**Background**

Network operators link switches in neighbouring halls over ribbons of single-mode fibre. They need a hot-pluggable 40G QSFP+ optical transceiver that turns four electrical lanes into four optical lanes at 1310 nm, and four back. Technicians fit and swap it from the aisle while the switch runs. We expect to need 50,000 a year.

**Goals**

- Carry 4 x 10.3125 Gb/s each way over 2 km.
- Come out by hand, without tools, with a straight pull of at most 30 N.
- Stay in the cage against 125 N when latched.
- Survive a 50 N tug on the optical cable.
- Keep dust off the optical faces in storage and transport.

**Constraints**

- Cage, to SFF-8661: body 18.35 x 8.5 mm; 52.4 mm from the front shoulder to the rear tip; stop face 4.2 mm from the tip; latch shoulders 29.6 mm ahead of the stop face. The cage's two side flaps do the latching, and its riding heat sink presses on one broad face.
- Host connector, to SFF-8662: card edge 16.4 x 1.0 mm, 38 contacts at 0.8 mm pitch, edge 2.5 mm past the stop face.
- Optical port, to IEC 61754-7: accepts a female MPO-12 plug with a 12.4 x 7.7 mm sleeve. The module carries the two 0.7 mm guide pins, 4.6 mm apart. The plug's spring pushes on the ferrule with up to 11.8 N.
- Overall length at most 140 mm. Ahead of the cage, at most 21 mm wide and 15 mm high, also during release.
- Mass at most 50 g.
- Supply 3.3 V; power at most 3.5 W.
- Case temperature 0 to 70 °C, cooled only by the host's air and heat sink.
- Radio emission low enough for a fully populated switch to pass CISPR 32 class A.

**Design reasoning**

## What the cage, the plug and the hand ask for

Four forces matter, and each needs its own path into the case:

- 125 N from the cage's flaps on the latch shoulders.
- 30 N from the hand, or 15 N on each side.
- 11.8 N from the plug's spring, pushing the ferrule inward.
- 50 N from a tug on the cable, pulling the receptacle outward.

The fibres and solder joints should carry none of them. Heat must reach the face under the host's heat sink.

## Design decisions

**1. The optical port sits ahead of the cage.** The port needs an opening 7.8 mm high. Inside the 8.5 mm body that would leave 0.35 mm for floor and for roof. I put it in a nose that starts at the cage's front, where 15 mm of height is allowed. The metal body becomes about 72 mm long.

**2. Two zinc castings form the case.** The alternative is a folded sheet case with a flat floor. The hottest chip, the 1.1 W laser driver, would then stand 3.55 mm from the floor. Through a 5 W/mK pad on its 25 mm² that costs 1.1 x 3.55 / (0.005 x 25) = 31 K. A cast pedestal cuts the gap to 0.8 mm, and the drop to 7 K. Casting also gives solid shoulders, fork seats and ribs in one piece.

**3. The castings, not the latch, hold the module in.** The flaps drop in front of square faces at the rear of two side grooves. There are four faces, in shell and cover, each 1.6 mm high with about 0.62 mm of flat depth behind the flap. Shared evenly, 125 / (4 x 1.6 x 0.62) = 31 MPa. If one casting takes it all, it is 63 MPa.

**4. A straight slider releases it.** A hinged bail is the usual rival. One long enough for a finger, say 15 mm, hangs 15 mm below its pivot when swung, and with the body above the pivot it breaks the 15 mm height limit. Instead, a 0.5 mm stainless slider bridges the nose and sends an arm down each groove.

- A 1.8 mm pull brings a 30 degree ramp under each flap. It lifts the flap to about 9.1 mm from the centreline, past the square face, which ends at 8.9.
- Lugs on the arms then meet the ends of their pockets and draw the module out. At 30 N the four lugs bear about 30 / (4 x 0.4 x 0.5) = 38 MPa.
- Two compression springs of 0.23 mm wire return the slider. Each has a rate of about 0.82 N/mm and is compressed by 1.55 mm at rest and 3.35 mm at full stroke, so the pair gives 2.5 to 5.5 N.

**5. The pull tab runs on two rails, one each side of the plug.** It is TPU moulded over two steel cheeks, which are fixed to the slider. The hand pulls about 7.7 mm below each rivet, so a rivet alone would let the cheek turn. A stud 4 mm below the rivet stops that, and carries the most: 15 x 7.7 / 4 = 29 N, or 51 MPa in its 0.85 mm shank.

**6. The ferrule rests on the receptacle and is backed by the shell, not the board.** Fixing it to the board would send the plug's thrust into the board's bond. Here the thrust passes through a pin keeper and a spring clip into two ribs of the shell. I estimate the clip's preload at 20 N, so 11.8 N should not lift the ferrule off its seat.

**7. The fibres are bowed.** Ferrule and optics are 24 mm apart. A straight fibre stretched by only 0.05 mm would carry 0.05 / 24 x 72,000 = 150 MPa. A bow 1.4 mm deep stores 0.2 mm of length at a radius of about 20 mm.

**8. Two moulded hooks hold the cable plug.** They are PBT with 30% glass, 0.8 mm thick and about 10 mm long. Each bends 0.52 mm over the plug's ridge, a strain of 1.5 x 0.8 x 0.52 / 10² = 0.6%. Towards their ends they thin to 0.5 mm, so that the plug's sleeve can slide over and lock them. A steel fork over the receptacle's waist carries cable pull to a shoulder at each side of the shell.

**9. The shield ends behind the port.** A tongue on each side of the shell overlaps the cover's wall by 2.35 mm and squeezes a conductive foam strip from 0.8 to 0.55 mm. At the front a solid bridge crosses the shell, with a tunnel 7.4 x 3.4 mm at its narrowest for the ferrule.

## Making 50,000 a year

- **Shell and cover:** zinc die casting, nickel plated. Most faces along the draw get draft. The port needs a slide; the cover's die simply opens and shuts, with countersinks cast in.
- **Slider:** progressive die, with one thickness and inside bend radii equal to it.
- **Cheeks, fork, keeper:** blanked flat from stainless steel, with rounded corners.
- **Backing clip:** blanked from spring strip and bent on a multi-slide.
- **Rivets and studs:** headed from stainless wire, tails upset into countersinks.
- **Return springs:** coiled from stainless wire, with closed ends.
- **Pull tab:** insert moulded.
- **Receptacle:** injection moulded with one slide. The gate on top of the flange keeps the weld line away from the hooks.
- **Dust plug:** pressed EPDM, whose undercuts strip from the mould.
- **Gaskets, thermal pads and label:** cut with steel-rule dies.
- **Board:** six-layer FR4 with a bevelled card edge.
- **Bought:** MT ferrule, guide pins, transmit and receive engines, driver and amplifier chips, three M1.6 screws.

## Closing it up

1. Solder the chips. Slide each engine along its lands until its fibres have their bow, then bond it and solder its tails. Fit pins and keeper to the ferrule.
2. Lay two thermal pads in the shell. Slide the ferrule under the bridge with the card edge raised, swing the board down onto its keys and bond it.
3. Push in the receptacle from the front. Drop the fork over its waist and press the backing clip in behind the keeper.
4. Mould the tab over the cheeks and fix them to the slider. Put the springs in their troughs and lower the slider over the nose.
5. Stick gaskets and the third pad in the cover, lower it and drive three screws.
6. Test, label, and fit the dust plug.

## Verdict on each target

| Target | Verdict |
|---|---|
| 4 x 10.3125 Gb/s each way, 2 km | To be tested |
| Cage sizes | Met: 18.35 x 8.5 mm body, 52.4 mm from front shoulder to tip, stop 4.2 mm from the tip, shoulders 29.6 mm ahead of the stop |
| Card edge | Outline met: 16.4 x 1.0 mm, 2.5 mm past the stop; contacts to be checked on the finished board |
| MPO-12 port | To be tested with a gauge plug, hooks above all |
| Ferrule backed against 11.8 N | To be tested; preload estimated at 20 N |
| Release by hand, at most 30 N | To be tested; estimated at 13 to 26 N, mostly friction |
| Hold 125 N | To be tested; 31 to 63 MPa on the shoulders |
| 50 N cable tug | Not shown, and to be tested; 137 MPa in the hook necks without the sleeve's help, see below |
| Dust | To be tested |
| Length 140 mm | Met: 124.6 mm, and 126.4 mm with the tab pulled |
| 21 x 15 mm ahead of the cage | Met: 18.7 x 12.6 mm, also during release, as the slider moves straight |
| Mass 50 g | Met: 42 g calculated |
| 3.3 V, 3.5 W | Met on the power budget: 2.5 W, of which engines and chips take 2.3 W |
| 0 to 70 °C case | To be tested |
| Emission | To be tested |
| Hot plugging | Not shown; controller, inrush control and staggered contacts aren't in the model yet and must be added to the board |

The weak spots are my own trade-offs, and each stays open:

- **Hook necks.** A 50 N tug puts 25 N on each through 0.5 x 3.0 mm, which is 17 MPa. The pull acts about 0.6 mm off the neck's centre and can add 25 x 0.6 / 0.125 = 120 MPa of bending. Together that is 137 MPa, about what PBT-GF30 bears in tension at room temperature, and it bears less at 70 °C. The plug's sleeve should back the hooks and relieve this, but by how much isn't worked out yet, and a pull test must confirm it. Unless a sum with that backing comes out well lower, the hooks need wider necks or a stronger plastic before release.
- **Backing clip.** Its slot is highly stressed, so the corners are rounded at 1.5 mm. At 20 N the strip above it still bends at about 10 x 3.3 / (2.6 x 0.3² / 6) = 850 MPa. The notch effect must be added and the steel's temper chosen to suit.
- **Port.** It lies outside the shield, its mouth is open below at the chin, and its roof is open under the return springs. The dust plug protects the ferrule but is not watertight. A dust test has to show that its rim seals on the receptacle.

design.py (build123d, millimetres) builds the pieces and their assembly, and ends with product, the parts list, where each made piece names the folder of its shop programs. Its other words: bodies: what moves as one, the first standing still; joins: how the copies of a body hold; joints: a tree, each at 0 in the pose drawn; holds_by: the pair that keeps a setting, or hand, or load; loose: taken away before the rest moves; flexible: thin and springy; stops: copies that meet at the end of a range; springs: their two ends; cables: drawn only; order: each copy with the way it comes from, and how far; show: about six seconds of the product at work; stands: false if it is held, hung or bolted down; mounted: what a wall, door or bench holds; set: formed after fitting; part_of: the larger machine; yearly: how many are made in a year; spec: the ratings, loads, sizes and flows of such a product; turn: leaves its place by turning; tools: tool points with their payload. Part 1 of 2:

FILE: design.py
"""40G QSFP+ parallel single-mode transceiver with an MPO-12 port, label side up.
x = 0 is the rear tip and the port faces -x. Shell, cover, slider, cheek and tab are built about that tip."""
from math import cos, radians, sin, sqrt, tan

from build123d import *


# QSFP module, SFF-8661
HALF, BOTTOM, TOP = 18.35 / 2, 2.5, 11.0
SHOULDER_X, STOP_X = -52.4, -4.2
LATCH_X, CARD_X = STOP_X - 29.6, STOP_X + 2.5
RECESS_HALF, RECESS_Z = 8.2, BOTTOM + 1.4
CARD_HALF, CARD_T, CARD_TOP = 16.4 / 2, 1.0, TOP - 2.25
CARD_Z = CARD_TOP - CARD_T

# MPO adapter, IEC 61754-7, and MT ferrule, IEC 61754-5
AXIS_Z, FACE_X = 5.9, -61.0
PORT_W, PORT_H, BORE_W, BORE_H, KEYWAY_W = 12.6, 7.8, 9.7, 5.1, 2.65
MT_W, MT_H, MT_L, MT_COLLAR, COLLAR_W, COLLAR_H = 6.4, 2.5, 8.0, 2.0, 7.0, 3.0
PIN_D, PIN_PITCH, PIN_OUT, PIN_NECK, PIN_SLOT, PIN_HEAD = 0.7, 4.6, 2.5, 0.4, 0.48, 0.4
# The receptacle and what holds it, with x from the ferrule's face
CATCH_X, HOOK_GAP, HOOK_W, HOOK_T, HOOK_TIP, HOOK_ROOT, HOOK_SLOPE, HOOK_LAND = -8.3, 8.5, 3.0, 0.8, -10.3, 1.5, 0.25, 0.4
HOOK_SPAN, HOOK_LAP = 10.7, 1.0  # the hooks' ends fit the bore of the MPO plug's sleeve, which laps so far past the catch
GUIDE_X, GUIDE_W, LEAD_L, LEAD_H = -6.5, 8.4, 1.2, 0.7
WAIST_X, FLANGE_X, SLEEVE_X, SEAT_X, SLEEVE_W, SLEEVE_H = 2.5, 3.4, 4.6, MT_L - MT_COLLAR, 8.2, 4.3
FORK_T, FORK_HALF, KEEPER_T, KEEPER_EAR = 0.8, 7.4, 0.3, 0.5
CLIP_T, CLIP_R, CLIP_SLOT, CLIP_BEND, CLIP_HALF, CLIP_TIP, CLIP_ANGLE, CLIP_FREE = 0.3, 1.2, 2.9, 3.7, 6.8, 0.7, 5, 9
CLIP_X, CLIP_SLOT_R = MT_L + KEEPER_T, 1.5
FIBRE_PITCH, FIBRE_SLOT, FIBRE_ROOM, FIBRE_BOW = 0.25, 3.4, 0.6, 1.4

# Castings
DRAFT, DRAFT_IN, BREAK_R, EDGE_R, CORNER_R, PLAY, GAP = 0.6, 2.0, 0.2, 0.3, 0.5, 0.1, 0.2
SEAM_Z, REAR_X, LIP_Z = 7.3, -8.0, 5.3
LIP_HOLE_X, LIP_HOLE_Y, LIP_HOLE_D = -3.3, 6.25, 1.6
NOSE_X, NOSE_END, NOSE_HALF, NOSE_Z, NOSE_TOP = -71.8, -60.5, 7.5, 1.2, 11.9
CHIN = [(NOSE_X, 6.0), (-70.7, 4.3), (-68.4, 3.5), (-67.0, NOSE_Z)]
FOOT_X, FOOT_CHAMFER, NOTCH_X = -62.6, (1.1, 1.7), -58.9
COVER_X, STEP_TOP, SHORT_LIP_X, SHORT_LIP_HALF, SHORT_LIP_T, SHORT_LIP_R = -60.35, 12.3, -2.5, 7.2, 0.65, 0.7
LABEL_X, LABEL_L, LABEL_W, LABEL_R, LABEL_T, LABEL_SINK = -26.3, 27.4, 15.4, 0.8, 0.1, 0.15
SCREW_D, SCREW_PITCH, SCREW_HEAD, SCREW_RIM, SCREW_CLEAR, REAR_SCREW_L, FRONT_SCREW_L = 1.6, 0.35, 3.0, 0.3, 1.8, 8, 4
REAR_SCREWS, FRONT_SCREW = [(-10.3, y, TOP - 0.05) for y in (-7.3, 7.3)], (-54.6, 0, STEP_TOP - 0.5)
FLOOR_Z, ROOF_Z, BRIDGE_X, BRIDGE_END, BRIDGE_HALF, BRIDGE_TOP = 3.3, 10.2, FACE_X + SLEEVE_X + PLAY, -52.9, 5.6, 10.7
FORK_X, BAY_HALF, FIT = FACE_X + FLANGE_X - FORK_T, FORK_HALF + GAP, 0.05
BACK_X = FACE_X + CLIP_X + CLIP_T + (CLIP_HALF - CLIP_BEND) * tan(radians(CLIP_ANGLE))
BACK_L, BACK_GAP, BACK_TOP, BACK_LEAD = 1.6, 3.7, 8.0, (0.7, 1.2)
ROOM_X, ROOM_STEP, ROOM_END, WALL_Y, REAR_WALL_X = -53.5, -30.3, -12.1, 8.35, -9.0
ROOM = [(-41.8, 7.85), (-39.0, 6.9), (ROOM_STEP, 6.9), (ROOM_STEP, WALL_Y)]
TONGUE_T, TONGUE_TOP, GASKET_W, GASKET_T = 0.8, 9.65, 1.0, 0.8
SEATS_X, SEAT_L, SEAT_Y, KEY_X, KEY_L, KEY_Y, STOP_W = (-27.0, -14.2), 2.4, 6.6, -23.5, 1.4, 6.65, 0.7

# Release
STROKE, SHEET, BEND_R = 1.8, 0.5, 0.5
GROOVE_X, GROOVE_Y, GROOVE_Z, GROOVE_TOP, DIP_WALL, SHOULDER_BREAK = -59.8, 8.55, 3.9, 9.6, 7.65, 0.3
TIP_X, TIP_Z, TIP_TOP = -31.0, 5.5, 8.0
LUG_X, LUG_H = -35.7, 0.7
SLIDER_X, SLIDER_END, SLIDER_HALF, SLIDER_TOP, SLIDER_Z = -67.0, -61.3, 8.3, 12.6, 3.0
PLATE_Y, ARM_Y, DIP_Y = SLIDER_HALF - SHEET / 2, 8.9, 8.0
JOG_X, JOG_ANGLE, RAMP_X, DIP_X = -60.9, 50, -39.0, -36.4
CURL_X, CURL_ANGLE, CURL_RISE, CURL_FALL, CURL_END = -33.6, 30, 0.95, 15, 0.85
CATCH_MID, CATCH_W, CATCH_ROOT, CATCH_Z, SLIT, WINDOW_Y = -63.3, 0.9, 4.9, 10.1, 0.6, 1.7
STUD_X, STUD_Z, STUD_HEAD, STUD_H = -64.5, 6.2, 1.7, 0.3
DIMPLE_X, DIMPLE_Z, DIMPLE_D, DIMPLE_H = -63.3, 4.1, 0.5, 0.3
RIVET_X, RIVET_Z, RIVET_D, RIVET_HEAD, RIVET_H, RIVET_SINK = -65.7, 10.2, 0.85, 1.7, 0.45, 1.5
POCKET_X, POCKET_END, POCKET_HALF, POCKET_Z = -68.3, -66.5, 5.6, 11.3
CHANNEL_X, CHANNEL_Y, CHANNEL_W = -62.4, CATCH_ROOT - BEND_R - SHEET / 2, 1.8
WIRE, SPRING_D, COILS, SPRING_FREE, TROUGH_Z, CRADLE_W = 0.23, 1.8, 7.75, 6.1, 10.55, 1.4
SPRING_END, SPRING_Z = CATCH_MID - CATCH_W / 2, TROUGH_Z + sqrt(SPRING_D**2 - CRADLE_W**2) / 2
ARM_Z, ARM_TOP = GROOVE_Z + PLAY, GROOVE_TOP - PLAY

# Side views, as (x, z, corner radius)
PLATE_TOP = SLIDER_TOP - SHEET - BEND_R
SLIDER_LOWER = [(SLIDER_X, PLATE_TOP), (SLIDER_X, 6.7, 0.2), (-66.4, 6.4, 0.3), (-65.5, 5.3, 1), (-64.5, SLIDER_Z, 0.4), (-61.7, SLIDER_Z, 0.4),
                (-61.5, ARM_Z, 0.25), (LUG_X, ARM_Z, 0.1), (LUG_X, ARM_Z - LUG_H, 0.2), (LATCH_X, ARM_Z - LUG_H, 0.2),
                (LATCH_X, TIP_Z + GAP, 0.2), (TIP_X, TIP_Z + GAP)]
SLIDER_UPPER = [(TIP_X, TIP_TOP - GAP), (LATCH_X, TIP_TOP - GAP, 0.2), (LATCH_X, ARM_TOP + LUG_H, 0.2), (LUG_X, ARM_TOP + LUG_H, 0.2),
                (LUG_X, ARM_TOP, 0.1), (SLIDER_END, ARM_TOP, 0.2), (SLIDER_END, PLATE_TOP)]
CHEEK_SIDE = [(SLIDER_X, 11.9, 0.3), (SLIDER_X, 8.8, 0.3), (-65.7, 8.5, 1), (-65.7, 5.4, 1), (-66.4, 3.5, 0.4), (-70.5, 3.3, 0.5), (-70.5, 1.7, 0.5), (-66.3, 0.7, 2),
              (-63.9, 0.7, 0.4), (-63.9, 4.8, 0.4), (-62.6, 5.0, 0.8), (-61.5, 8.3, 6), (-62.7, 11.9, 0.6)]
CHEEK_SLOT_Z, CHEEK_SLOT_L, CHEEK_SLOT_W, CHEEK_KEYS, CHEEK_KEY_D = 7.0, 2.6, RIVET_D, [(-67.7, 2.3), (-65.3, 2.0)], 1.0
TAB_X, CREASE_X, WINDOW_X, TAB_END, TAPER_X = -124.6, -113.6, -109.3, FOOT_X - PLAY, -72.5
TAB_HALF, PULL_HALF, PULL_R, RAIL_W, RAIL_BLEND, WINDOW_R = 9.35, 8.8, 8.5, 1.6, 100, 0.8
TAB_UNDER = [(TAB_X, 2.6), (-112.4, 0.1, 0.5), (-109.4, 2.6, 7), (-73.0, 1.2, 14), (-67.0, 0, 12), (TAB_END, 0)]
TAB_OVER = [(TAB_END, 2.6), (-64.6, 2.7, 0.8), (-65.7, 5.2, 2), (-66.7, 6.4, 0.4), (-67.6, 6.1, 0.4), (-67.9, 3.8, 0.6), (-73.0, 3.6, 20),
            (-110.2, 5.1, 7), (CREASE_X, 2.4, 0.5), (TAB_X, 5.0)]

# Dust plug, from the nose's front face
GRIP_L, GRIP_W, GRIP_H, WAIST_W, WAIST_H, GRIP_R = 10.5, 13.2, 8.6, 9.6, 5.4, 8.0
GRIP_LAND, GRIP_BLEND, GRIP_WALL, GRIP_RIB, POCKET_W, POCKET_WAIST = 1.0, 0.8, 1.4, 1.2, 9.6, 7.2
STEM_L, STEM_W, STEM_H, NECK_W, STEM_LEAD, CUP_L = FACE_X + HOOK_ROOT - NOSE_X, 9.5, 5.3, 8.4, 1.5, 5.5
BUNG_L, BUNG_OVER = FACE_X + GUIDE_X - PLAY - NOSE_X, 0.55

# Board, optics and pads
BOARD_X, BOARD_STEP, BOARD_HALF, FRONT_HALF, NECK_X, NECK_END, NECK_HALF, CARD_CORNER = -38.0, -29.3, 7.4, 5.9, -12.4, -8.5, 5.4, 0.6
BEVEL, BEVEL_L = 30, 0.5
LANE_Y, ARRAY_Y = 3.2, 1.8
VOLTS, DRIVER_W, TRANSMIT_W, AMPLIFIER_W, RECEIVE_W = 3.3, 1.1, 0.5, 0.4, 0.3
CHIP_X, CHIP_W, CHIP_H = -15.6, 5.0, 0.9
ENGINE_X, ENGINE_L, ENGINE_W, ENGINE_H, ARRAY_L, ARRAY_W, ARRAY_H = -24.5, 7.0, 5.4, 3.2, 1.0, 2.5, 1.8
TAIL_L, TAIL_T, TAIL_PITCH, FRONT_TAIL_Y = 1.6, 0.1, 0.5, 4.4
PAD_L, PAD_W, PAD_T, PAD_GAP = 5.0, 11.5, 1.0, 0.8
PADS = [(ENGINE_X, CARD_Z - ENGINE_H - PAD_GAP), (CHIP_X, CARD_Z - CHIP_H - PAD_GAP)]
BOARD_SIDE = [(BOARD_X, FRONT_HALF, 0.5), (BOARD_STEP, FRONT_HALF, 0.5), (BOARD_STEP, BOARD_HALF, 0.5),
              (KEY_X - KEY_L / 2 - EDGE_R, BOARD_HALF), (KEY_X - KEY_L / 2 - EDGE_R, KEY_Y, 0.5),
              (KEY_X + KEY_L / 2 + EDGE_R, KEY_Y, 0.5), (KEY_X + KEY_L / 2 + EDGE_R, BOARD_HALF),
              (NECK_X, BOARD_HALF, 0.5), (NECK_X, NECK_HALF, 0.5), (NECK_END, NECK_HALF, 0.5), (NECK_END, CARD_HALF),
              (CARD_X - CARD_CORNER, CARD_HALF), (CARD_X, CARD_HALF - CARD_CORNER)]

# Halves of the flat pieces at the ferrule, as (height over its axis, y, corner radius)
KEEPER_SIDE = [(COLLAR_H / 2, CLIP_SLOT - FIT, 0.15), (KEEPER_EAR, CLIP_SLOT - FIT, 0.15), (KEEPER_EAR, COLLAR_W / 2, 0.15), (-KEEPER_EAR, COLLAR_W / 2, 0.15),
               (-KEEPER_EAR, (PIN_PITCH + PIN_SLOT) / 2, 0.15), (PIN_NECK / 2, (PIN_PITCH + PIN_SLOT) / 2, 0.15), (PIN_NECK / 2, (PIN_PITCH - PIN_SLOT) / 2, 0.15),
               (-KEEPER_EAR, (PIN_PITCH - PIN_SLOT) / 2, 0.15), (-KEEPER_EAR, FIBRE_SLOT / 2, 0.15), (FIBRE_ROOM, FIBRE_SLOT / 2, 0.2)]
CLIP_SIDE = [(ROOF_Z - PLAY - AXIS_Z, CLIP_BEND + CORNER_R, 0.5), (CLIP_TIP, CLIP_HALF, 0.3), (-CLIP_TIP, CLIP_HALF, 0.3), (FLOOR_Z + GAP - AXIS_Z, CLIP_BEND + CORNER_R, 0.3),
             (FLOOR_Z + GAP - AXIS_Z, CLIP_SLOT + EDGE_R, 0.2), (-COLLAR_H / 2, CLIP_SLOT, 0.5), (COLLAR_H / 2 + PLAY, CLIP_SLOT, CLIP_SLOT_R)]
FORK_SIDE = [(BRIDGE_TOP - PLAY - AXIS_Z, FORK_HALF, 0.5), (-PORT_H / 2, FORK_HALF, 0.5), (-PORT_H / 2, SLEEVE_W / 2 + LEAD_H, 0.4),
             (LEAD_L - PORT_H / 2, SLEEVE_W / 2 + PLAY, 0.5), (SLEEVE_H / 2 + GAP, SLEEVE_W / 2 + PLAY, 0.4)]


def both_sides(half):
    """A closed outline from its half on the +y side."""
    return [*half, *[(x, -y, *r) for x, y, *r in reversed(half)]]


def profile(points, plane=Plane.XY, radius=0):
    """A sketch through points (u, v) or (u, v, corner radius)."""
    with BuildSketch(plane) as sketch:
        with BuildLine():
            FilletPolyline(*[p[:2] for p in points], radius=[p[2] if len(p) > 2 else radius for p in points], close=True)
        make_face()
    return sketch.sketch


def drafted(sketch, way, angle, mode=Mode.ADD, end_radius=0):
    """A sketch extruded along a vector, narrowing by the draft angle, with its far edges rounded."""
    way = Vector(way)
    with BuildPart() as body:
        extrude(sketch, way.length, way)
        if angle:
            draft([f for f in body.faces() if abs(f.normal_at().dot(way)) < 1e-6], Plane(sketch.face().center(), z_dir=way), angle)
        if end_radius:
            fillet(body.faces().sort_by(Axis((0, 0, 0), way))[-1].edges(), end_radius)
    add(body.part, mode=mode)


def prism(points, z0, z1, angle=0, radius=0, mode=Mode.ADD, end_radius=0):
    """A plan at z0, extruded to z1."""
    drafted(profile(points, Plane.XY.offset(z0), radius), (0, 0, z1 - z0), angle, mode, end_radius)


def rect(x0, x1, y1, y0=None):
    y0 = -y1 if y0 is None else y0
    return [(x0, y0), (x1, y0), (x1, y1), (x0, y1)]


def across(points, half, mode=Mode.ADD):
    """A side view, extruded to both sides."""
    extrude(profile(points, Plane.XZ), half, both=True, mode=mode)


def strip(points, plane, thickness=SHEET, radius=BEND_R):
    """The section of bent sheet along its middle line."""
    with BuildSketch(plane) as sketch:
        with BuildLine():
            FilletPolyline(*points, radius=radius + thickness / 2)
        trace(line_width=thickness)
    return sketch.sketch


def wall(inset, start=ROOM_X, end=ROOM_END, end_radius=CORNER_R):
    """A line along the inside of the cover's +y wall."""
    return [(start, ROOM[0][1] - inset, end_radius), *[(x + inset * (x == ROOM_STEP), y - inset, CORNER_R) for x, y in ROOM], (end, WALL_Y - inset, end_radius)]


def band(inset, width, side=1, end_radius=0):
    """A strip that follows that wall, and ends short of the room's corners."""
    outer, inner = [wall(i, ROOM_X + CORNER_R + PLAY, ROOM_END - CORNER_R - EDGE_R, end_radius) for i in (inset, inset + width)]
    return [(x, side * y, r) for x, y, r in outer + inner[::-1]]


def arm_grooves(z0, z1, tip_z, lug_z):
    """Cuts the slider's grooves, tip pockets and stop pockets into shell or cover, from its seam side at z0.
    The groove's floor backs the dip, so the curl lifts the cage's flap past the shoulder's square face."""
    for s in (-1, 1):
        side = [(FOOT_X, NOSE_HALF), (GROOVE_X, NOSE_HALF), (GROOVE_X, GROOVE_Y), (RAMP_X - STROKE - 2 * GAP, GROOVE_Y),
                (DIP_X - STROKE - 2 * GAP, DIP_WALL), (LATCH_X, DIP_WALL), (LATCH_X, HALF - SHOULDER_BREAK),
                (LATCH_X + 2 * SHOULDER_BREAK, HALF + SHOULDER_BREAK), (FOOT_X, HALF + SHOULDER_BREAK)]
        prism([(x, s * y) for x, y in side], z0, z1, DRAFT, mode=Mode.SUBTRACT)
        prism(rect(LATCH_X - 1, TIP_X, s * 2 * HALF, s * (DIP_WALL + FIT)), z0, tip_z, mode=Mode.SUBTRACT)
        prism(rect(LUG_X - STROKE, LATCH_X, s * (DIP_Y + SHEET / 2 + GAP), s * (DIP_WALL + FIT)), z0, lug_z, mode=Mode.SUBTRACT)


def make_port(mouth=NOSE_X - 1):
    # the room for the MPO plug, and the tunnel under the bridge for the receptacle's sleeve and the ferrule's collar
    seat = FACE_X + SEAT_X + GAP
    with BuildPart() as port:
        for x, end, w, h, r in ((BRIDGE_X, mouth, PORT_W, PORT_H, EDGE_R), (seat, BRIDGE_X, SLEEVE_W + GAP, SLEEVE_H + GAP, EDGE_R),
                                (BRIDGE_END + GAP, seat, COLLAR_W + 2 * GAP, COLLAR_H + 2 * GAP, EDGE_R)):
            drafted(profile(rect(-w / 2, w / 2, AXIS_Z + h / 2, AXIS_Z - h / 2), Plane.YZ.offset(x), r), (end - x, 0, 0), -DRAFT)
    return port.part

def make_shell(tapped=True):
    with BuildPart() as shell:
        prism(rect(FOOT_X, 0, HALF), BOTTOM, SEAM_Z, DRAFT)
        prism(rect(FOOT_X, SHOULDER_X, HALF), BOTTOM, 0, DRAFT)
        chamfer(shell.edges().group_by(Axis.Z)[0].sort_by(Axis.X)[-1], *FOOT_CHAMFER)
        # long lip, with the recess for the cage's stop tab
        across([(REAR_X, TOP), (REAR_X, LIP_Z), (1, LIP_Z), (1, TOP)], 2 * HALF, Mode.SUBTRACT)
        fillet(shell.edges().filter_by(Axis.Y).filter_by_position(Axis.Z, LIP_Z, LIP_Z).sort_by(Axis.X)[-1], CORNER_R)
        prism(rect(STOP_X, 1, RECESS_HALF), BOTTOM, RECESS_Z, mode=Mode.SUBTRACT)
        with Locations(*[(LIP_HOLE_X, s * LIP_HOLE_Y, LIP_Z) for s in (-1, 1)]):
            Hole(LIP_HOLE_D / 2)
        # side grooves, and the notches beside the nose
        arm_grooves(SEAM_Z, GROOVE_Z, TIP_Z, GROOVE_Z - LUG_H)
        prism(rect(FOOT_X - 1, NOSE_END, 2 * HALF), TOP, BOTTOM, mode=Mode.SUBTRACT)
        for s in (-1, 1):
            with BuildSketch(Plane.XZ.offset(s * GROOVE_Y)):
                add(profile([(FOOT_X, GROOVE_Z + 1), (FOOT_X, BOTTOM), (NOTCH_X, BOTTOM, CORNER_R), (NOTCH_X, GROOVE_Z + 1)]))
            extrude(amount=s * HALF, mode=Mode.SUBTRACT)
        # nose
        with BuildPart() as nose:
            for z in (NOSE_Z, NOSE_TOP):
                prism(rect(NOSE_X - PLAY / 2, NOSE_END + PLAY, NOSE_HALF), BOTTOM, z, DRAFT)
            fillet(nose.edges().group_by(Axis.Z)[-1].filter_by(Axis.Y, reverse=True), EDGE_R)
            with BuildSketch(Plane.XZ):
                with BuildLine():
                    ThreePointArc(CHIN[:3])
                    Polyline(*CHIN[2:], (CHIN[3][0], 0), (NOSE_X - 1, 0), (NOSE_X - 1, CHIN[0][1]), CHIN[0])
                make_face()
            extrude(amount=HALF, both=True, mode=Mode.SUBTRACT)
        # pocket, and on each side a trough, a slot and a channel; until the catch is in its slot, the spring rests on the trough's rear end
        # the spring lies in an opening of the trough's floor, and the catch reaches below it; opening and slot run through to the port
        prism(rect(POCKET_X, POCKET_END, POCKET_HALF), NOSE_TOP, POCKET_Z, DRAFT_IN, CORNER_R, Mode.SUBTRACT)
        port_top = AXIS_Z + PORT_H / 2
        for y in (-CHANNEL_Y, CHANNEL_Y):
            for x0, x1, width, z in ((POCKET_X, SPRING_END + PLAY, SPRING_D + GAP, TROUGH_Z), (POCKET_X, SPRING_END + PLAY, CRADLE_W, port_top),
                                     (SPRING_END, CHANNEL_X + GAP, SHEET + 2 * GAP, port_top), (CHANNEL_X, GROOVE_X, CHANNEL_W, TROUGH_Z)):
                prism(rect(x0, x1, y + width / 2, y - width / 2), NOSE_TOP, z, DRAFT, mode=Mode.SUBTRACT)
        # room, the fork's bay, bridge over the ferrule, pedestals under the optics and chips
        room = [*wall(FIT + TONGUE_T, BRIDGE_END, NECK_X + FIT), (NECK_X + FIT, NECK_HALF + FIT), (REAR_WALL_X, NECK_HALF + FIT)]
        prism(both_sides(room), SEAM_Z, FLOOR_Z, DRAFT_IN, CORNER_R, Mode.SUBTRACT, EDGE_R)
        prism(rect(FORK_X - FIT / 2, BRIDGE_X, BAY_HALF), SEAM_Z, AXIS_Z - PORT_H / 2, DRAFT, mode=Mode.SUBTRACT)
        prism(rect(BRIDGE_X - PLAY, BRIDGE_END, BRIDGE_HALF), SEAM_Z, BRIDGE_TOP, DRAFT, CORNER_R)
        for x, z in PADS:
            prism(rect(x - PAD_L / 2 - GAP, x + PAD_L / 2 + GAP, PAD_W / 2 + GAP), FLOOR_Z, z, DRAFT_IN, CORNER_R)
        for s in (-1, 1):
            # the tongue that registers the cover and presses the gasket, and the rib behind the backing clip
            prism(band(FIT, TONGUE_T, s), SEAM_Z, TONGUE_TOP, DRAFT_IN)
            with BuildPart() as rib:
                prism(rect(BACK_X - FIT / 2, BACK_X + BACK_L, s * (ROOM[0][1] - CORNER_R), s * BACK_GAP), FLOOR_Z, BACK_TOP, DRAFT)
                chamfer(rib.edges().group_by(Axis.Z)[-1].sort_by(Axis.X)[0], *BACK_LEAD, reference=rib.faces().sort_by(Axis.Z)[-1])
            # the board's seats and its side key; the key in its neck places the card edge and takes the connector's drag
            for x, length, y, top in (*[(x, SEAT_L, SEAT_Y, CARD_Z) for x in SEATS_X], (KEY_X, KEY_L, KEY_Y, CARD_TOP)):
                prism(rect(x - length / 2, x + length / 2, s * (WALL_Y - EDGE_R), s * y), FLOOR_Z, top, DRAFT, EDGE_R)
            with BuildPart():
                x, y, _ = REAR_SCREWS[s > 0]
                prism([(NECK_X + FIT, y), (NECK_X + FIT, s * (NECK_HALF + FIT), CORNER_R), (NECK_END - FIT, s * (NECK_HALF + FIT), CORNER_R), (NECK_END - FIT, y)],
                      SEAM_Z, CARD_TOP + GAP, DRAFT)
                with Locations((x, y, SEAM_Z)):
                    Hole(SCREW_CLEAR / 2 + PLAY)
        add(make_port(), mode=Mode.SUBTRACT)
        if tapped:
            with Locations(*[(x, y, SEAM_Z) for x, y, _ in REAR_SCREWS]):
                Hole(SCREW_D / 2)
            with Locations((*FRONT_SCREW[:2], BRIDGE_TOP)):
                Hole(SCREW_D / 2, BRIDGE_TOP - AXIS_Z)
    return shell.part


def make_cover():
    lip_z = TOP - SHORT_LIP_T
    with BuildPart() as cover:
        across([(COVER_X, lip_z), (REAR_X, lip_z), (REAR_X, TOP, EDGE_R), (SHOULDER_X, TOP, EDGE_R), (SHOULDER_X, STEP_TOP, CORNER_R), (COVER_X, STEP_TOP, CORNER_R)], HALF)
        fillet([e for e in cover.edges() if abs(e.center().Y) > HALF - PLAY and e.center().Z > lip_z + PLAY], BREAK_R)
        prism(rect(COVER_X, REAR_X, HALF), lip_z, SEAM_Z, DRAFT, BREAK_R)
        prism(both_sides([(REAR_X - 1, SHORT_LIP_HALF), (SHORT_LIP_X, SHORT_LIP_HALF, SHORT_LIP_R)]), lip_z, TOP)
        with BuildSketch(Plane.XY.offset(TOP)):
            with Locations((LABEL_X, 0)):
                RectangleRounded(LABEL_L + 2 * PLAY, LABEL_W + 2 * PLAY, LABEL_R + PLAY)
        extrude(amount=-LABEL_SINK, mode=Mode.SUBTRACT)
        arm_grooves(SEAM_Z, GROOVE_TOP, TIP_TOP, GROOVE_TOP + LUG_H)
        # room, pedestal behind the chips, stops just clear of the thickest board, and the card's way out
        prism(both_sides([*wall(0), (ROOM_END, NECK_HALF + GAP), (REAR_WALL_X, NECK_HALF + GAP)]), SEAM_Z, ROOF_Z, DRAFT_IN, CORNER_R, Mode.SUBTRACT, EDGE_R)
        prism(rect(CHIP_X - PAD_L / 2 - GAP, CHIP_X + PAD_L / 2 + GAP, PAD_W / 2), ROOF_Z, CARD_TOP + PAD_GAP, DRAFT_IN, CORNER_R)
        for s in (-1, 1):
            for x in SEATS_X:
                prism(rect(x - SEAT_L / 2, x + SEAT_L / 2, s * (SEAT_Y - PLAY + STOP_W), s * (SEAT_Y - PLAY)), ROOF_Z, CARD_TOP + PLAY + FIT, DRAFT_IN)
        prism(rect(ROOM_END - 1, REAR_X + 1, WALL_Y), SEAM_Z, CARD_TOP + GAP, mode=Mode.SUBTRACT)
        # bay for the receptacle, its fork and the bridge
        bay = [(COVER_X - 1, PORT_W / 2 + PLAY), (FORK_X - PLAY, PORT_W / 2 + PLAY), (FORK_X - PLAY, BAY_HALF), (BRIDGE_X + PLAY, BAY_HALF),
               (BRIDGE_X + PLAY, BRIDGE_HALF + PLAY), (BRIDGE_END + PLAY, BRIDGE_HALF + PLAY)]
        prism(both_sides(bay), SEAM_Z, BRIDGE_TOP, DRAFT, mode=Mode.SUBTRACT)
        for x, y, z in (*REAR_SCREWS, FRONT_SCREW):
            with Locations((x, y, z - SCREW_RIM + PLAY / 2)):
                CounterSinkHole(SCREW_CLEAR / 2, (SCREW_HEAD + PLAY) / 2, counter_sink_angle=90)
    return cover.part


def make_gasket():
    # drawn free; the shell's tongue squeezes it by a third against the cover's roof
    with BuildPart() as gasket:
        prism(band(PLAY, GASKET_W, end_radius=EDGE_R), -GASKET_T / 2, GASKET_T / 2)
    return gasket.part


def arm_path():
    """The middle line of an arm, seen from above: jog, dip for the cage's flap, and the curl that lifts it."""
    crest = (CURL_X + CURL_RISE / tan(radians(CURL_ANGLE)), DIP_Y + CURL_RISE)
    return [(SLIDER_X, PLATE_Y), (JOG_X, PLATE_Y), (JOG_X + (ARM_Y - PLATE_Y) / tan(radians(JOG_ANGLE)), ARM_Y), (RAMP_X, ARM_Y), (DIP_X, DIP_Y),
            (CURL_X, DIP_Y), crest, (crest[0] + CURL_END * cos(radians(CURL_FALL)), crest[1] - CURL_END * sin(radians(CURL_FALL)))]


def make_slider():
    deck, bend = SLIDER_TOP - SHEET / 2, BEND_R + SHEET / 2
    with BuildPart() as slider:
        extrude(strip(arm_path(), Plane.XY), SLIDER_TOP, (0, 0, 1))
        across(SLIDER_LOWER + SLIDER_UPPER, 2 * HALF, Mode.INTERSECT)
        extrude(strip([(0, deck), (PLATE_Y, deck), (PLATE_Y, deck - 2 * bend)], Plane.YZ.offset(SLIDER_X)), SLIDER_END - SLIDER_X, (1, 0, 0))
        # spring catch, lanced from the bridge
        prism(rect(CATCH_MID - CATCH_W / 2 - SLIT, CATCH_MID + CATCH_W / 2 + SLIT, CATCH_ROOT, WINDOW_Y), SLIDER_TOP, NOSE_TOP, mode=Mode.SUBTRACT)
        with BuildPart() as catch:
            extrude(strip([(CATCH_ROOT + bend, deck), (CHANNEL_Y, deck), (CHANNEL_Y, CATCH_Z)], Plane.YZ.offset(CATCH_MID)), CATCH_W / 2, both=True)
            fillet(catch.edges().group_by(Axis.Z)[0].filter_by(Axis.Y), BREAK_R)
        # dimple behind the cheek, and the holes for rivet and stud
        for y, mode in ((SLIDER_HALF, Mode.ADD), (SLIDER_HALF - SHEET, Mode.SUBTRACT)):
            with Locations(Plane((DIMPLE_X, y, DIMPLE_Z), z_dir=(0, 1, 0))):
                Cone(DIMPLE_D / 2 + DIMPLE_H, DIMPLE_D / 2, DIMPLE_H, align=(Align.CENTER, Align.CENTER, Align.MIN), mode=mode)
        with Locations(*[Plane((x, SLIDER_HALF - SHEET, z), z_dir=(0, -1, 0)) for x, z in ((RIVET_X, RIVET_Z), (STUD_X, STUD_Z))]):
            CounterSinkHole(RIVET_D / 2, RIVET_SINK / 2, SHEET, 90)
        mirror(about=Plane.XZ)
    return slider.part


def make_cheek():
    # flat, y from 0 to its thickness; the foot with its key holes lies inside the tab
    with BuildPart() as cheek:
        with BuildSketch(Plane.XZ):
            add(profile(CHEEK_SIDE))
            with Locations((RIVET_X, RIVET_Z)):
                Circle(RIVET_D / 2, mode=Mode.SUBTRACT)
            with Locations((STUD_X, CHEEK_SLOT_Z)):
                SlotOverall(CHEEK_SLOT_L, CHEEK_SLOT_W, rotation=90, mode=Mode.SUBTRACT)
            with Locations(*CHEEK_KEYS):
                Circle(CHEEK_KEY_D / 2, mode=Mode.SUBTRACT)
        extrude(amount=-SHEET)
    return cheek.part


CHEEK_PLACES = [Location((0, -SLIDER_HALF - SHEET, 0)), Location((0, SLIDER_HALF, 0))]


def make_rivet(head=RIVET_HEAD, height=RIVET_H, edge=EDGE_R):
    """As set: the head bears on z = 0, and the tail fills the slider's countersink."""
    grip, sink = 2 * SHEET, (RIVET_SINK - RIVET_D) / 2
    with BuildPart() as rivet:
        with BuildSketch(Plane.XZ):
            add(profile([(0, -grip), (RIVET_SINK / 2, -grip), (RIVET_D / 2, sink - grip), (RIVET_D / 2, 0), (head / 2, 0),
                         (head / 2, height, edge), (0, height)]))
        revolve(axis=Axis.Z)
    return rivet.part


def make_stud():
    # its flat head holds the cheek down, and its shank keeps the cheek from turning on the rivet
    return make_rivet(STUD_HEAD, STUD_H, BREAK_R)


def make_pull_tab():
    with BuildPart() as tab:
        prism(both_sides([(TAB_X, PULL_HALF, PULL_R), (WINDOW_X, PULL_HALF, RAIL_BLEND), (TAPER_X, TAB_HALF, RAIL_BLEND), (0, TAB_HALF)]), 0, TOP, DRAFT)
        across(TAB_UNDER + TAB_OVER, 2 * HALF, Mode.INTERSECT)
        prism(both_sides([(WINDOW_X, PULL_HALF - RAIL_W, WINDOW_R), (TAPER_X, TAB_HALF - RAIL_W, RAIL_BLEND), (0, TAB_HALF - RAIL_W)]), 0, TOP, -DRAFT, mode=Mode.SUBTRACT)
        upper = tab.faces().filter_by(lambda f: f.normal_at().Z > 0.1)
        fillet([e for e in upper.edges() if abs(e.center().Y) > 1 or e.center().X < TAB_X + 1], EDGE_R)
        add([place * make_cheek() for place in CHEEK_PLACES], mode=Mode.SUBTRACT)
    return tab.part


def make_spring():
    # compression spring; the two push the slider's catches rearward with 2.5 N, and 5.5 N at full stroke
    with BuildPart() as spring:
        with BuildSketch():
            Circle(SPRING_D / 2)
            Circle(SPRING_D / 2 - WIRE, mode=Mode.SUBTRACT)
        extrude(amount=SPRING_END - POCKET_X)
    return spring.part


def make_bore(mouth=GUIDE_X):
    # the receptacle's bore between its guides, with a lead-in, and the slot that centres the ferrule
    flare = BORE_H / 2 + (HOOK_ROOT - GUIDE_X - LEAD_L) * tan(radians(DRAFT))
    with BuildPart() as bore:
        across(both_sides([(mouth - GAP, flare + LEAD_H), (GUIDE_X, flare + LEAD_H), (GUIDE_X + LEAD_L, flare), (HOOK_ROOT, BORE_H / 2)]), GUIDE_W / 2)
        drafted(profile(rect(-(MT_W + PLAY) / 2, (MT_W + PLAY) / 2, (MT_H + PLAY) / 2), Plane.YZ.offset(SEAT_X)), (HOOK_ROOT - SEAT_X, 0, 0), -DRAFT)
    return bore.part


def make_receptacle():
    # MPO adapter half, IEC 61754-7; x = 0 is the ferrule's face
    inner, outer, half, top, crest = BORE_W / 2, BORE_W / 2 + HOOK_T, (PORT_W - GAP) / 2, (PORT_H - GAP) / 2, CATCH_X - HOOK_SLOPE
    with BuildPart() as receptacle:
        # wall, waist for the fork, flange, and the sleeve on which the ferrule's collar seats, notched for the front screw's tip
        for x0, x1 in ((HOOK_ROOT, WAIST_X), (FLANGE_X, SLEEVE_X)):
            prism(rect(x0, x1, half), 0, top, DRAFT, end_radius=EDGE_R)
        drafted(profile(rect(-SLEEVE_W / 2, SLEEVE_W / 2, SLEEVE_H / 2), Plane.YZ.offset(SEAT_X), EDGE_R), (WAIST_X - GAP - SEAT_X, 0, 0), 0)
        prism(rect(SLEEVE_X + GAP, MT_L, SCREW_D / 2 + EDGE_R), -top, top, mode=Mode.SUBTRACT)
        # two springy arms, each with a lead-in and a 50 degree catch that the plug's sleeve locks; they strain 0.6% over its ridge
        arm = [(WAIST_X - GAP, inner - HOOK_LAND), (HOOK_ROOT, inner - HOOK_LAND), (HOOK_ROOT, inner, EDGE_R), (CATCH_X + HOOK_SLOPE, inner), (crest, HOOK_GAP / 2),
               (crest - HOOK_LAND, HOOK_GAP / 2), (HOOK_TIP, inner + PLAY), (HOOK_TIP, HOOK_SPAN / 2), (CATCH_X + HOOK_LAP, HOOK_SPAN / 2),
               (GUIDE_X, outer), (HOOK_ROOT, outer, EDGE_R), (HOOK_ROOT, outer + HOOK_LAND), (WAIST_X - GAP, outer + HOOK_LAND)]
        for s in (-1, 1):
            prism([(x, s * y, *r) for x, y, *r in arm], 0, HOOK_W / 2)
        # guides above and below; the keyway parts the lower one
        prism(rect(GUIDE_X, WAIST_X - CORNER_R, GUIDE_W / 2), 0, top)
        mirror(about=Plane.XY)
        add(make_bore(), mode=Mode.SUBTRACT)
        prism(both_sides([(GUIDE_X - GAP, KEYWAY_W / 2 + LEAD_H), (GUIDE_X + LEAD_L, KEYWAY_W / 2), (HOOK_ROOT, KEYWAY_W / 2)]), -PORT_H, -MT_H / 2 - GAP, mode=Mode.SUBTRACT)
    return receptacle.part


def make_fork():
    # flat; drops over the receptacle's waist, and bears on a shoulder of the shell at each side
    with BuildPart() as fork:
        prism(both_sides(FORK_SIDE), 0, FORK_T)
    return fork.part

def make_ferrule():
    # the face's 8 degree polish is drawn square
    with BuildPart() as ferrule:
        with BuildSketch(Plane.YZ):
            Rectangle(MT_W, MT_H)
        extrude(amount=MT_L)
        chamfer(ferrule.faces().sort_by(Axis.X)[0].edges(), BREAK_R)
        with BuildSketch(Plane.YZ.offset(MT_L)):
            Rectangle(COLLAR_W, COLLAR_H)
        extrude(amount=-MT_COLLAR)
        with Locations(Plane.YZ.offset(MT_L)):
            with GridLocations(PIN_PITCH, 1, 2, 1):
                Hole(PIN_D / 2)
    return ferrule.part


def make_guide_pin():
    r, neck = PIN_D / 2, MT_L + KEEPER_T + PLAY / 2
    with BuildPart() as pin:
        with BuildSketch():
            Polygon((-PIN_OUT, 0), (neck + PIN_HEAD, 0), (neck + PIN_HEAD, r), (neck, r), (neck, PIN_NECK / 2), (MT_L, PIN_NECK / 2), (MT_L, r),
                    (r - PIN_OUT, r), (-PIN_OUT, r / 2), align=None)
        revolve(axis=Axis.X)
    return pin.part


def make_pin_keeper():
    # flat; its slots drop over the pins' necks and the fibres, and its ears take the clip's push level with the axis
    with BuildPart() as keeper:
        prism(both_sides(KEEPER_SIDE), 0, KEEPER_T)
    return keeper.part


def make_backing_clip():
    # leaf spring, its front at x = 0; straddles fibres and pins, and keeps the ferrule on its seat with 20 N against the plug's 11.8
    wing = (CLIP_T / 2 + (HALF - CLIP_BEND) * tan(radians(CLIP_ANGLE)), HALF)
    with BuildPart() as clip:
        extrude(strip(both_sides([wing, (CLIP_T / 2, CLIP_BEND)]), Plane.XY, CLIP_T, CLIP_R), HALF, both=True)
        extrude(profile([(y, z, r) for z, y, r in both_sides(CLIP_SIDE)], Plane.YZ), HALF, both=True, mode=Mode.INTERSECT)
    return clip.part


def make_cup(mouth=STEM_L):
    # the hollow in the dust plug's stem, round ferrule and pins; its rim stops and seals on the receptacle's wall
    with BuildPart() as cup:
        drafted(profile(rect(-MT_W / 2 - PLAY, MT_W / 2 + PLAY, MT_H / 2 + PLAY), Plane.YZ.offset(STEM_L - CUP_L), EDGE_R), (mouth - STEM_L + CUP_L, 0, 0), -DRAFT)
    return cup.part


def make_dust_plug():
    """x = 0 bears on the nose."""
    def waisted(end, waist, x0=-GRIP_L, x1=0):
        """An outline that narrows in the middle, for finger and thumb."""
        return both_sides([(x0, end / 2), (x0 + GRIP_LAND, end / 2, GRIP_BLEND), ((x0 + x1) / 2, waist / 2, GRIP_R), (x1 - GRIP_LAND, end / 2, GRIP_BLEND), (x1, end / 2)])

    ridge = FACE_X + CATCH_X - NOSE_X
    with BuildPart() as plug:
        prism(waisted(GRIP_W, WAIST_W), -GRIP_H, GRIP_H)
        across(waisted(GRIP_H, WAIST_H), GRIP_W, Mode.INTERSECT)
        fillet(plug.edges().filter_by(lambda e: abs((e % 0.5).X) > 0.1 or e.center().X < PLAY - GRIP_L), CORNER_R)
        with BuildSketch(Plane.XY.offset(GRIP_RIB / 2), Plane.XY.offset(-GRIP_RIB / 2 - GRIP_H)) as pockets:
            add(profile(both_sides([(GRIP_WALL - GRIP_L, POCKET_W / 2), (-GRIP_L / 2, POCKET_WAIST / 2, GRIP_R + GRIP_WALL), (-GRIP_WALL, POCKET_W / 2)])))
            Rectangle(3 * GRIP_L, GRIP_RIB, mode=Mode.SUBTRACT)
            fillet(pockets.vertices().filter_by(lambda v: abs(v.X + GRIP_L / 2) > GRIP_L / 2 - GRIP_WALL - PLAY), CORNER_R)
        extrude(amount=GRIP_H, mode=Mode.SUBTRACT)
        # alike either way up: two lips close the port's mouth above and below the hooks, which catch the stem
        bung_w, bung_h = PORT_W + BUNG_OVER, PORT_H + BUNG_OVER
        drafted(profile(rect(-bung_w / 2, bung_w / 2, bung_h / 2), Plane.YZ, CORNER_R), (BUNG_L, 0, 0), DRAFT, end_radius=EDGE_R)
        across(rect(0, STEM_L, HOOK_W / 2 + GAP), bung_w, Mode.SUBTRACT)
        prism(both_sides([(0, NECK_W / 2), (ridge - HOOK_SLOPE, NECK_W / 2), (ridge + HOOK_SLOPE + PLAY, STEM_W / 2), (STEM_L - STEM_LEAD, STEM_W / 2),
                          (STEM_L, NECK_W / 2)]), -STEM_H / 2, STEM_H / 2)
        chamfer(plug.edges().group_by(Axis.X)[-1].filter_by(Axis.Y), EDGE_R)
        add(make_cup(), mode=Mode.SUBTRACT)
    return plug.part


def make_board():
    """Card edge to SFF-8662; the side with the optics is up."""
    bevel = BEVEL_L * tan(radians(BEVEL))
    with BuildPart() as board:
        prism(both_sides(BOARD_SIDE), 0, CARD_T)
        across([(BOARD_X, 0), (CARD_X - BEVEL_L, 0), (CARD_X, bevel), (CARD_X, CARD_T - bevel), (CARD_X - BEVEL_L, CARD_T), (BOARD_X, CARD_T)], HALF, Mode.INTERSECT)
    return board.part


def make_engine(side):
    with BuildPart() as engine:
        prism(rect(-ENGINE_L / 2, ENGINE_L / 2, ENGINE_W / 2), 0, ENGINE_H, radius=EDGE_R)
        with Locations((-(ENGINE_L + ARRAY_L) / 2, side * (ARRAY_Y - LANE_Y), CARD_Z - AXIS_Z)):
            Box(ARRAY_L, ARRAY_W, ARRAY_H)
        # flex tails for a hot bar: lanes and ground at the rear, supply and four monitors at the front
        front_y = side * (FRONT_TAIL_Y - LANE_Y)
        prism(rect(ENGINE_L / 2, ENGINE_L / 2 + TAIL_L, 5 * TAIL_PITCH), 0, TAIL_T)
        prism(rect(-ENGINE_L / 2 - TAIL_L, 0, front_y + 2.5 * TAIL_PITCH, front_y - 2.5 * TAIL_PITCH), 0, TAIL_T)
    return engine.part


def make_chip():
    with BuildPart() as chip:
        prism(rect(-CHIP_W / 2, CHIP_W / 2, CHIP_W / 2), 0, CHIP_H)
    return chip.part


def make_thermal_pad():
    # drawn free; squeezed by a fifth when fitted
    with BuildPart() as pad:
        prism(rect(-PAD_L / 2, PAD_L / 2, PAD_W / 2), 0, PAD_T, radius=CORNER_R)
    return pad.part


def make_label():
    with BuildPart() as label:
        prism(rect(-LABEL_L / 2, LABEL_L / 2, LABEL_W / 2), 0, LABEL_T, radius=LABEL_R)
    return label.part


def make_screw(length):
    """ISO 7046, countersunk with a cross recess; the head's top is z = 0."""
    r, cone, point, cross, cross_root, cross_w = SCREW_D / 2, SCREW_RIM + (SCREW_HEAD - SCREW_D) / 2, 0.15, 1.0, 0.3, 0.45
    with BuildPart() as screw:
        with BuildSketch(Plane.XZ):
            Polygon((0, 0), (0, -length), (r - point, -length), (r, point - length), (r, -cone), (SCREW_HEAD / 2, -SCREW_RIM), (SCREW_HEAD / 2, 0), align=None)
        revolve(axis=Axis.Z)
        for plane in (Plane.XZ, Plane.YZ):
            extrude(profile([(-cross, 0), (-cross_root, -cone), (cross_root, -cone), (cross, 0)], plane), cross_w / 2, both=True, mode=Mode.SUBTRACT)
    return screw.part


def on_board(x, y):
    """A place on the board's optics side, which faces the shell's floor."""
    return Location((x, -y, CARD_Z), (180, 0, 0))


if __name__ == "__main__":
    cheek, rivet, pin, pad, chip, long_screw = make_cheek(), make_rivet(), make_guide_pin(), make_thermal_pad(), make_chip(), make_screw(REAR_SCREW_L)
    stud, spring, gasket = make_stud(), make_spring(), make_gasket()
    assembly = Compound(children=[
        Location() * make_shell(),  # Shell-1
        Location() * make_cover(),  # Cover-1
        *[Location((0, 0, ROOF_Z - GASKET_T / 2), (turn, 0, 0)) * gasket for turn in (0, 180)],  # Seam gasket
        *[Location(at) * long_screw for at in REAR_SCREWS],  # Rear screw
        Location(FRONT_SCREW) * make_screw(FRONT_SCREW_L),  # Front screw-1
        Location((LABEL_X, 0, TOP - LABEL_SINK)) * make_label(),  # Label-1
        Location() * make_slider(),  # Latch slider-1
        *[place * cheek for place in CHEEK_PLACES],  # Cheek
        *[Location((RIVET_X, s * (SLIDER_HALF + SHEET), RIVET_Z), (-90 * s, 0, 0)) * rivet for s in (-1, 1)],  # Rivet
        *[Location((STUD_X, s * (SLIDER_HALF + SHEET), STUD_Z), (-90 * s, 0, 0)) * stud for s in (-1, 1)],  # Stud
        Location() * make_pull_tab(),  # Pull tab-1
        *[Location((POCKET_X, s * CHANNEL_Y, SPRING_Z), (0, 90, 0)) * spring for s in (-1, 1)],  # Return spring
        Location((NOSE_X, 0, AXIS_Z)) * make_dust_plug(),  # Dust plug-1
        Location((FACE_X, 0, AXIS_Z)) * make_receptacle(),  # MPO receptacle-1
        Location((FORK_X + FORK_T, 0, AXIS_Z), (0, -90, 0)) * make_fork(),  # Retaining fork-1
        Location((FACE_X, 0, AXIS_Z)) * make_ferrule(),  # MT ferrule-1
        *[Location((FACE_X, s * PIN_PITCH / 2, AXIS_Z)) * pin for s in (-1, 1)],  # Guide pin
        Location((FACE_X + CLIP_X, 0, AXIS_Z), (0, -90, 0)) * make_pin_keeper(),  # Pin keeper-1
        Location((FACE_X + CLIP_X, 0, AXIS_Z)) * make_backing_clip(),  # Backing clip-1
        Location((0, 0, CARD_TOP), (180, 0, 0)) * make_board(),  # Circuit board-1
        on_board(ENGINE_X, LANE_Y) * make_engine(1),  # Transmit engine-1
        on_board(ENGINE_X, -LANE_Y) * make_engine(-1),  # Receive engine-1
        on_board(CHIP_X, LANE_Y) * chip,  # Laser driver-1
        on_board(CHIP_X, -LANE_Y) * make_chip(),  # Limiting amplifier-1
        *[Location((x, 0, z)) * pad for x, z in (*PADS, (CHIP_X, CARD_TOP + PAD_GAP - PAD_T))],  # Thermal pad
    ])


def fibre(side, k):
    """Lane k of four, from the ferrule's outer positions to a fibre array. Its bow holds 0.2 of spare length at R20;
    the fibre is bend-insensitive, ITU-T G.657.A2, for R7.5."""
    y = (k - 1.5) * FIBRE_PITCH
    start, end = Vector(FACE_X + MT_L, side * (4 * FIBRE_PITCH + y), AXIS_Z), Vector(ENGINE_X - ENGINE_L / 2 - ARRAY_L, side * (ARRAY_Y + y), AXIS_Z)
    low = (start + end) / 2 - Vector(0, 0, FIBRE_BOW)
    return {"d": 0.2, "finish": "clear glass", "through": [["frame", list(at), list(way)] for at, way in ((start, (1, 0, 0)), (low, (end - start).normalized()), (end, (1, 0, 0)))]}


def screw(length):
    return {"bought": f"ISO 7046 M1.6x{length} countersunk cross-recess screw with locking patch", "material": "stainless steel 304", "finish": "stainless steel",
            "threads": [{"male": True, "d": SCREW_D, "pitch": SCREW_PITCH, "from": [0, 0, -1], "to": [0, 0, -length]}]}


UP, DOWN, FRONT, REAR, PLUG_OUT, TILT, SLIDE_IN = [0, 0, 1], [0, 0, -1], [-1, 0, 0], [1, 0, 0], 14, 6.5, 11.5
ELECTRONICS = ["Transmit engine-1", "Receive engine-1", "Laser driver-1", "Limiting amplifier-1"]
product = {
    "name": "40G QSFP+ PLR4 optical transceiver",
    "yearly": 50000,
    "pieces": {
        "Shell": {"folder": "shell", "material": "zinc", "finish": "nickel"},
        "Cover": {"folder": "cover", "material": "zinc", "finish": "nickel"},
        "Seam gasket": {"folder": "gasket", "material": "foam", "finish": "grey rubber"},  # nickel-plated, conductive grade
        "Latch slider": {"folder": "slider", "material": "stainless steel 304", "finish": "stainless steel"},
        "Cheek": {"folder": "cheek", "material": "stainless steel 304", "finish": "stainless steel"},
        "Rivet": {"folder": "rivet", "material": "stainless steel 304", "finish": "stainless steel", "set": True},
        "Stud": {"folder": "stud", "material": "stainless steel 304", "finish": "stainless steel", "set": True},
        "Pull tab": {"folder": "pull_tab", "material": "TPU", "finish": "#2f6fc0 plastic"},
        "Return spring": {"folder": "spring", "material": "stainless steel 304", "finish": "stainless steel"},
        "Dust plug": {"folder": "dust_plug", "material": "rubber EPDM", "finish": "black rubber"},
        "MPO receptacle": {"folder": "receptacle", "material": "PBT-GF30 V0", "finish": "black plastic"},
        "Retaining fork": {"folder": "fork", "material": "stainless steel 304", "finish": "stainless steel"},
        "Pin keeper": {"folder": "pin_keeper", "material": "stainless steel 304", "finish": "stainless steel"},
        "Backing clip": {"folder": "backing_clip", "material": "stainless spring steel 301", "finish": "stainless steel", "flexible": True},
        "Circuit board": {"folder": "board", "material": "FR4", "finish": "#d6b673 plastic"},
        "Thermal pad": {"folder": "thermal_pad", "material": "silicone", "finish": "#c9a0b0 rubber"},  # ceramic-filled grade of 5 W/mK
        "Label": {"folder": "label", "material": "PET", "finish": "white plastic"},
        "Rear screw": screw(REAR_SCREW_L),
        "Front screw": screw(FRONT_SCREW_L),
        "MT ferrule": {"bought": "MT ferrule, 12 single-mode fibres, angle polished, IEC 61754-5", "material": "PPS-GF40", "finish": "dark grey plastic", "grams": 0.25},
        "Guide pin": {"bought": "MT guide pin 0.7, grooved", "material": "stainless steel 420", "finish": "stainless steel", "grams": 0.03},
        "Transmit engine": {"bought": f"4 x 10G 1310 nm DFB laser module with four monitors, isolator, fibre array and flex tails {TRANSMIT_W} W", "finish": "gold", "grams": 0.8},
        "Receive engine": {"bought": f"4 x 10G PIN photodiode module with amplifier, four monitors, fibre array and flex tails {VOLTS} V {RECEIVE_W} W", "finish": "gold", "grams": 0.8},
        "Laser driver": {"bought": f"quad 10G laser driver chip QFN-32 {VOLTS} V {DRIVER_W} W", "finish": "black plastic", "grams": 0.07},
        "Limiting amplifier": {"bought": f"quad 10G limiting amplifier chip QFN-32 {VOLTS} V {AMPLIFIER_W} W", "finish": "black plastic", "grams": 0.07},
    },
    "bodies": {"frame": ["Shell-1"], "slider": ["Latch slider-1", "Cheek-1", "Cheek-2", "Rivet-1", "Rivet-2", "Stud-1", "Stud-2", "Pull tab-1"], "plug": ["Dust plug-1"]},
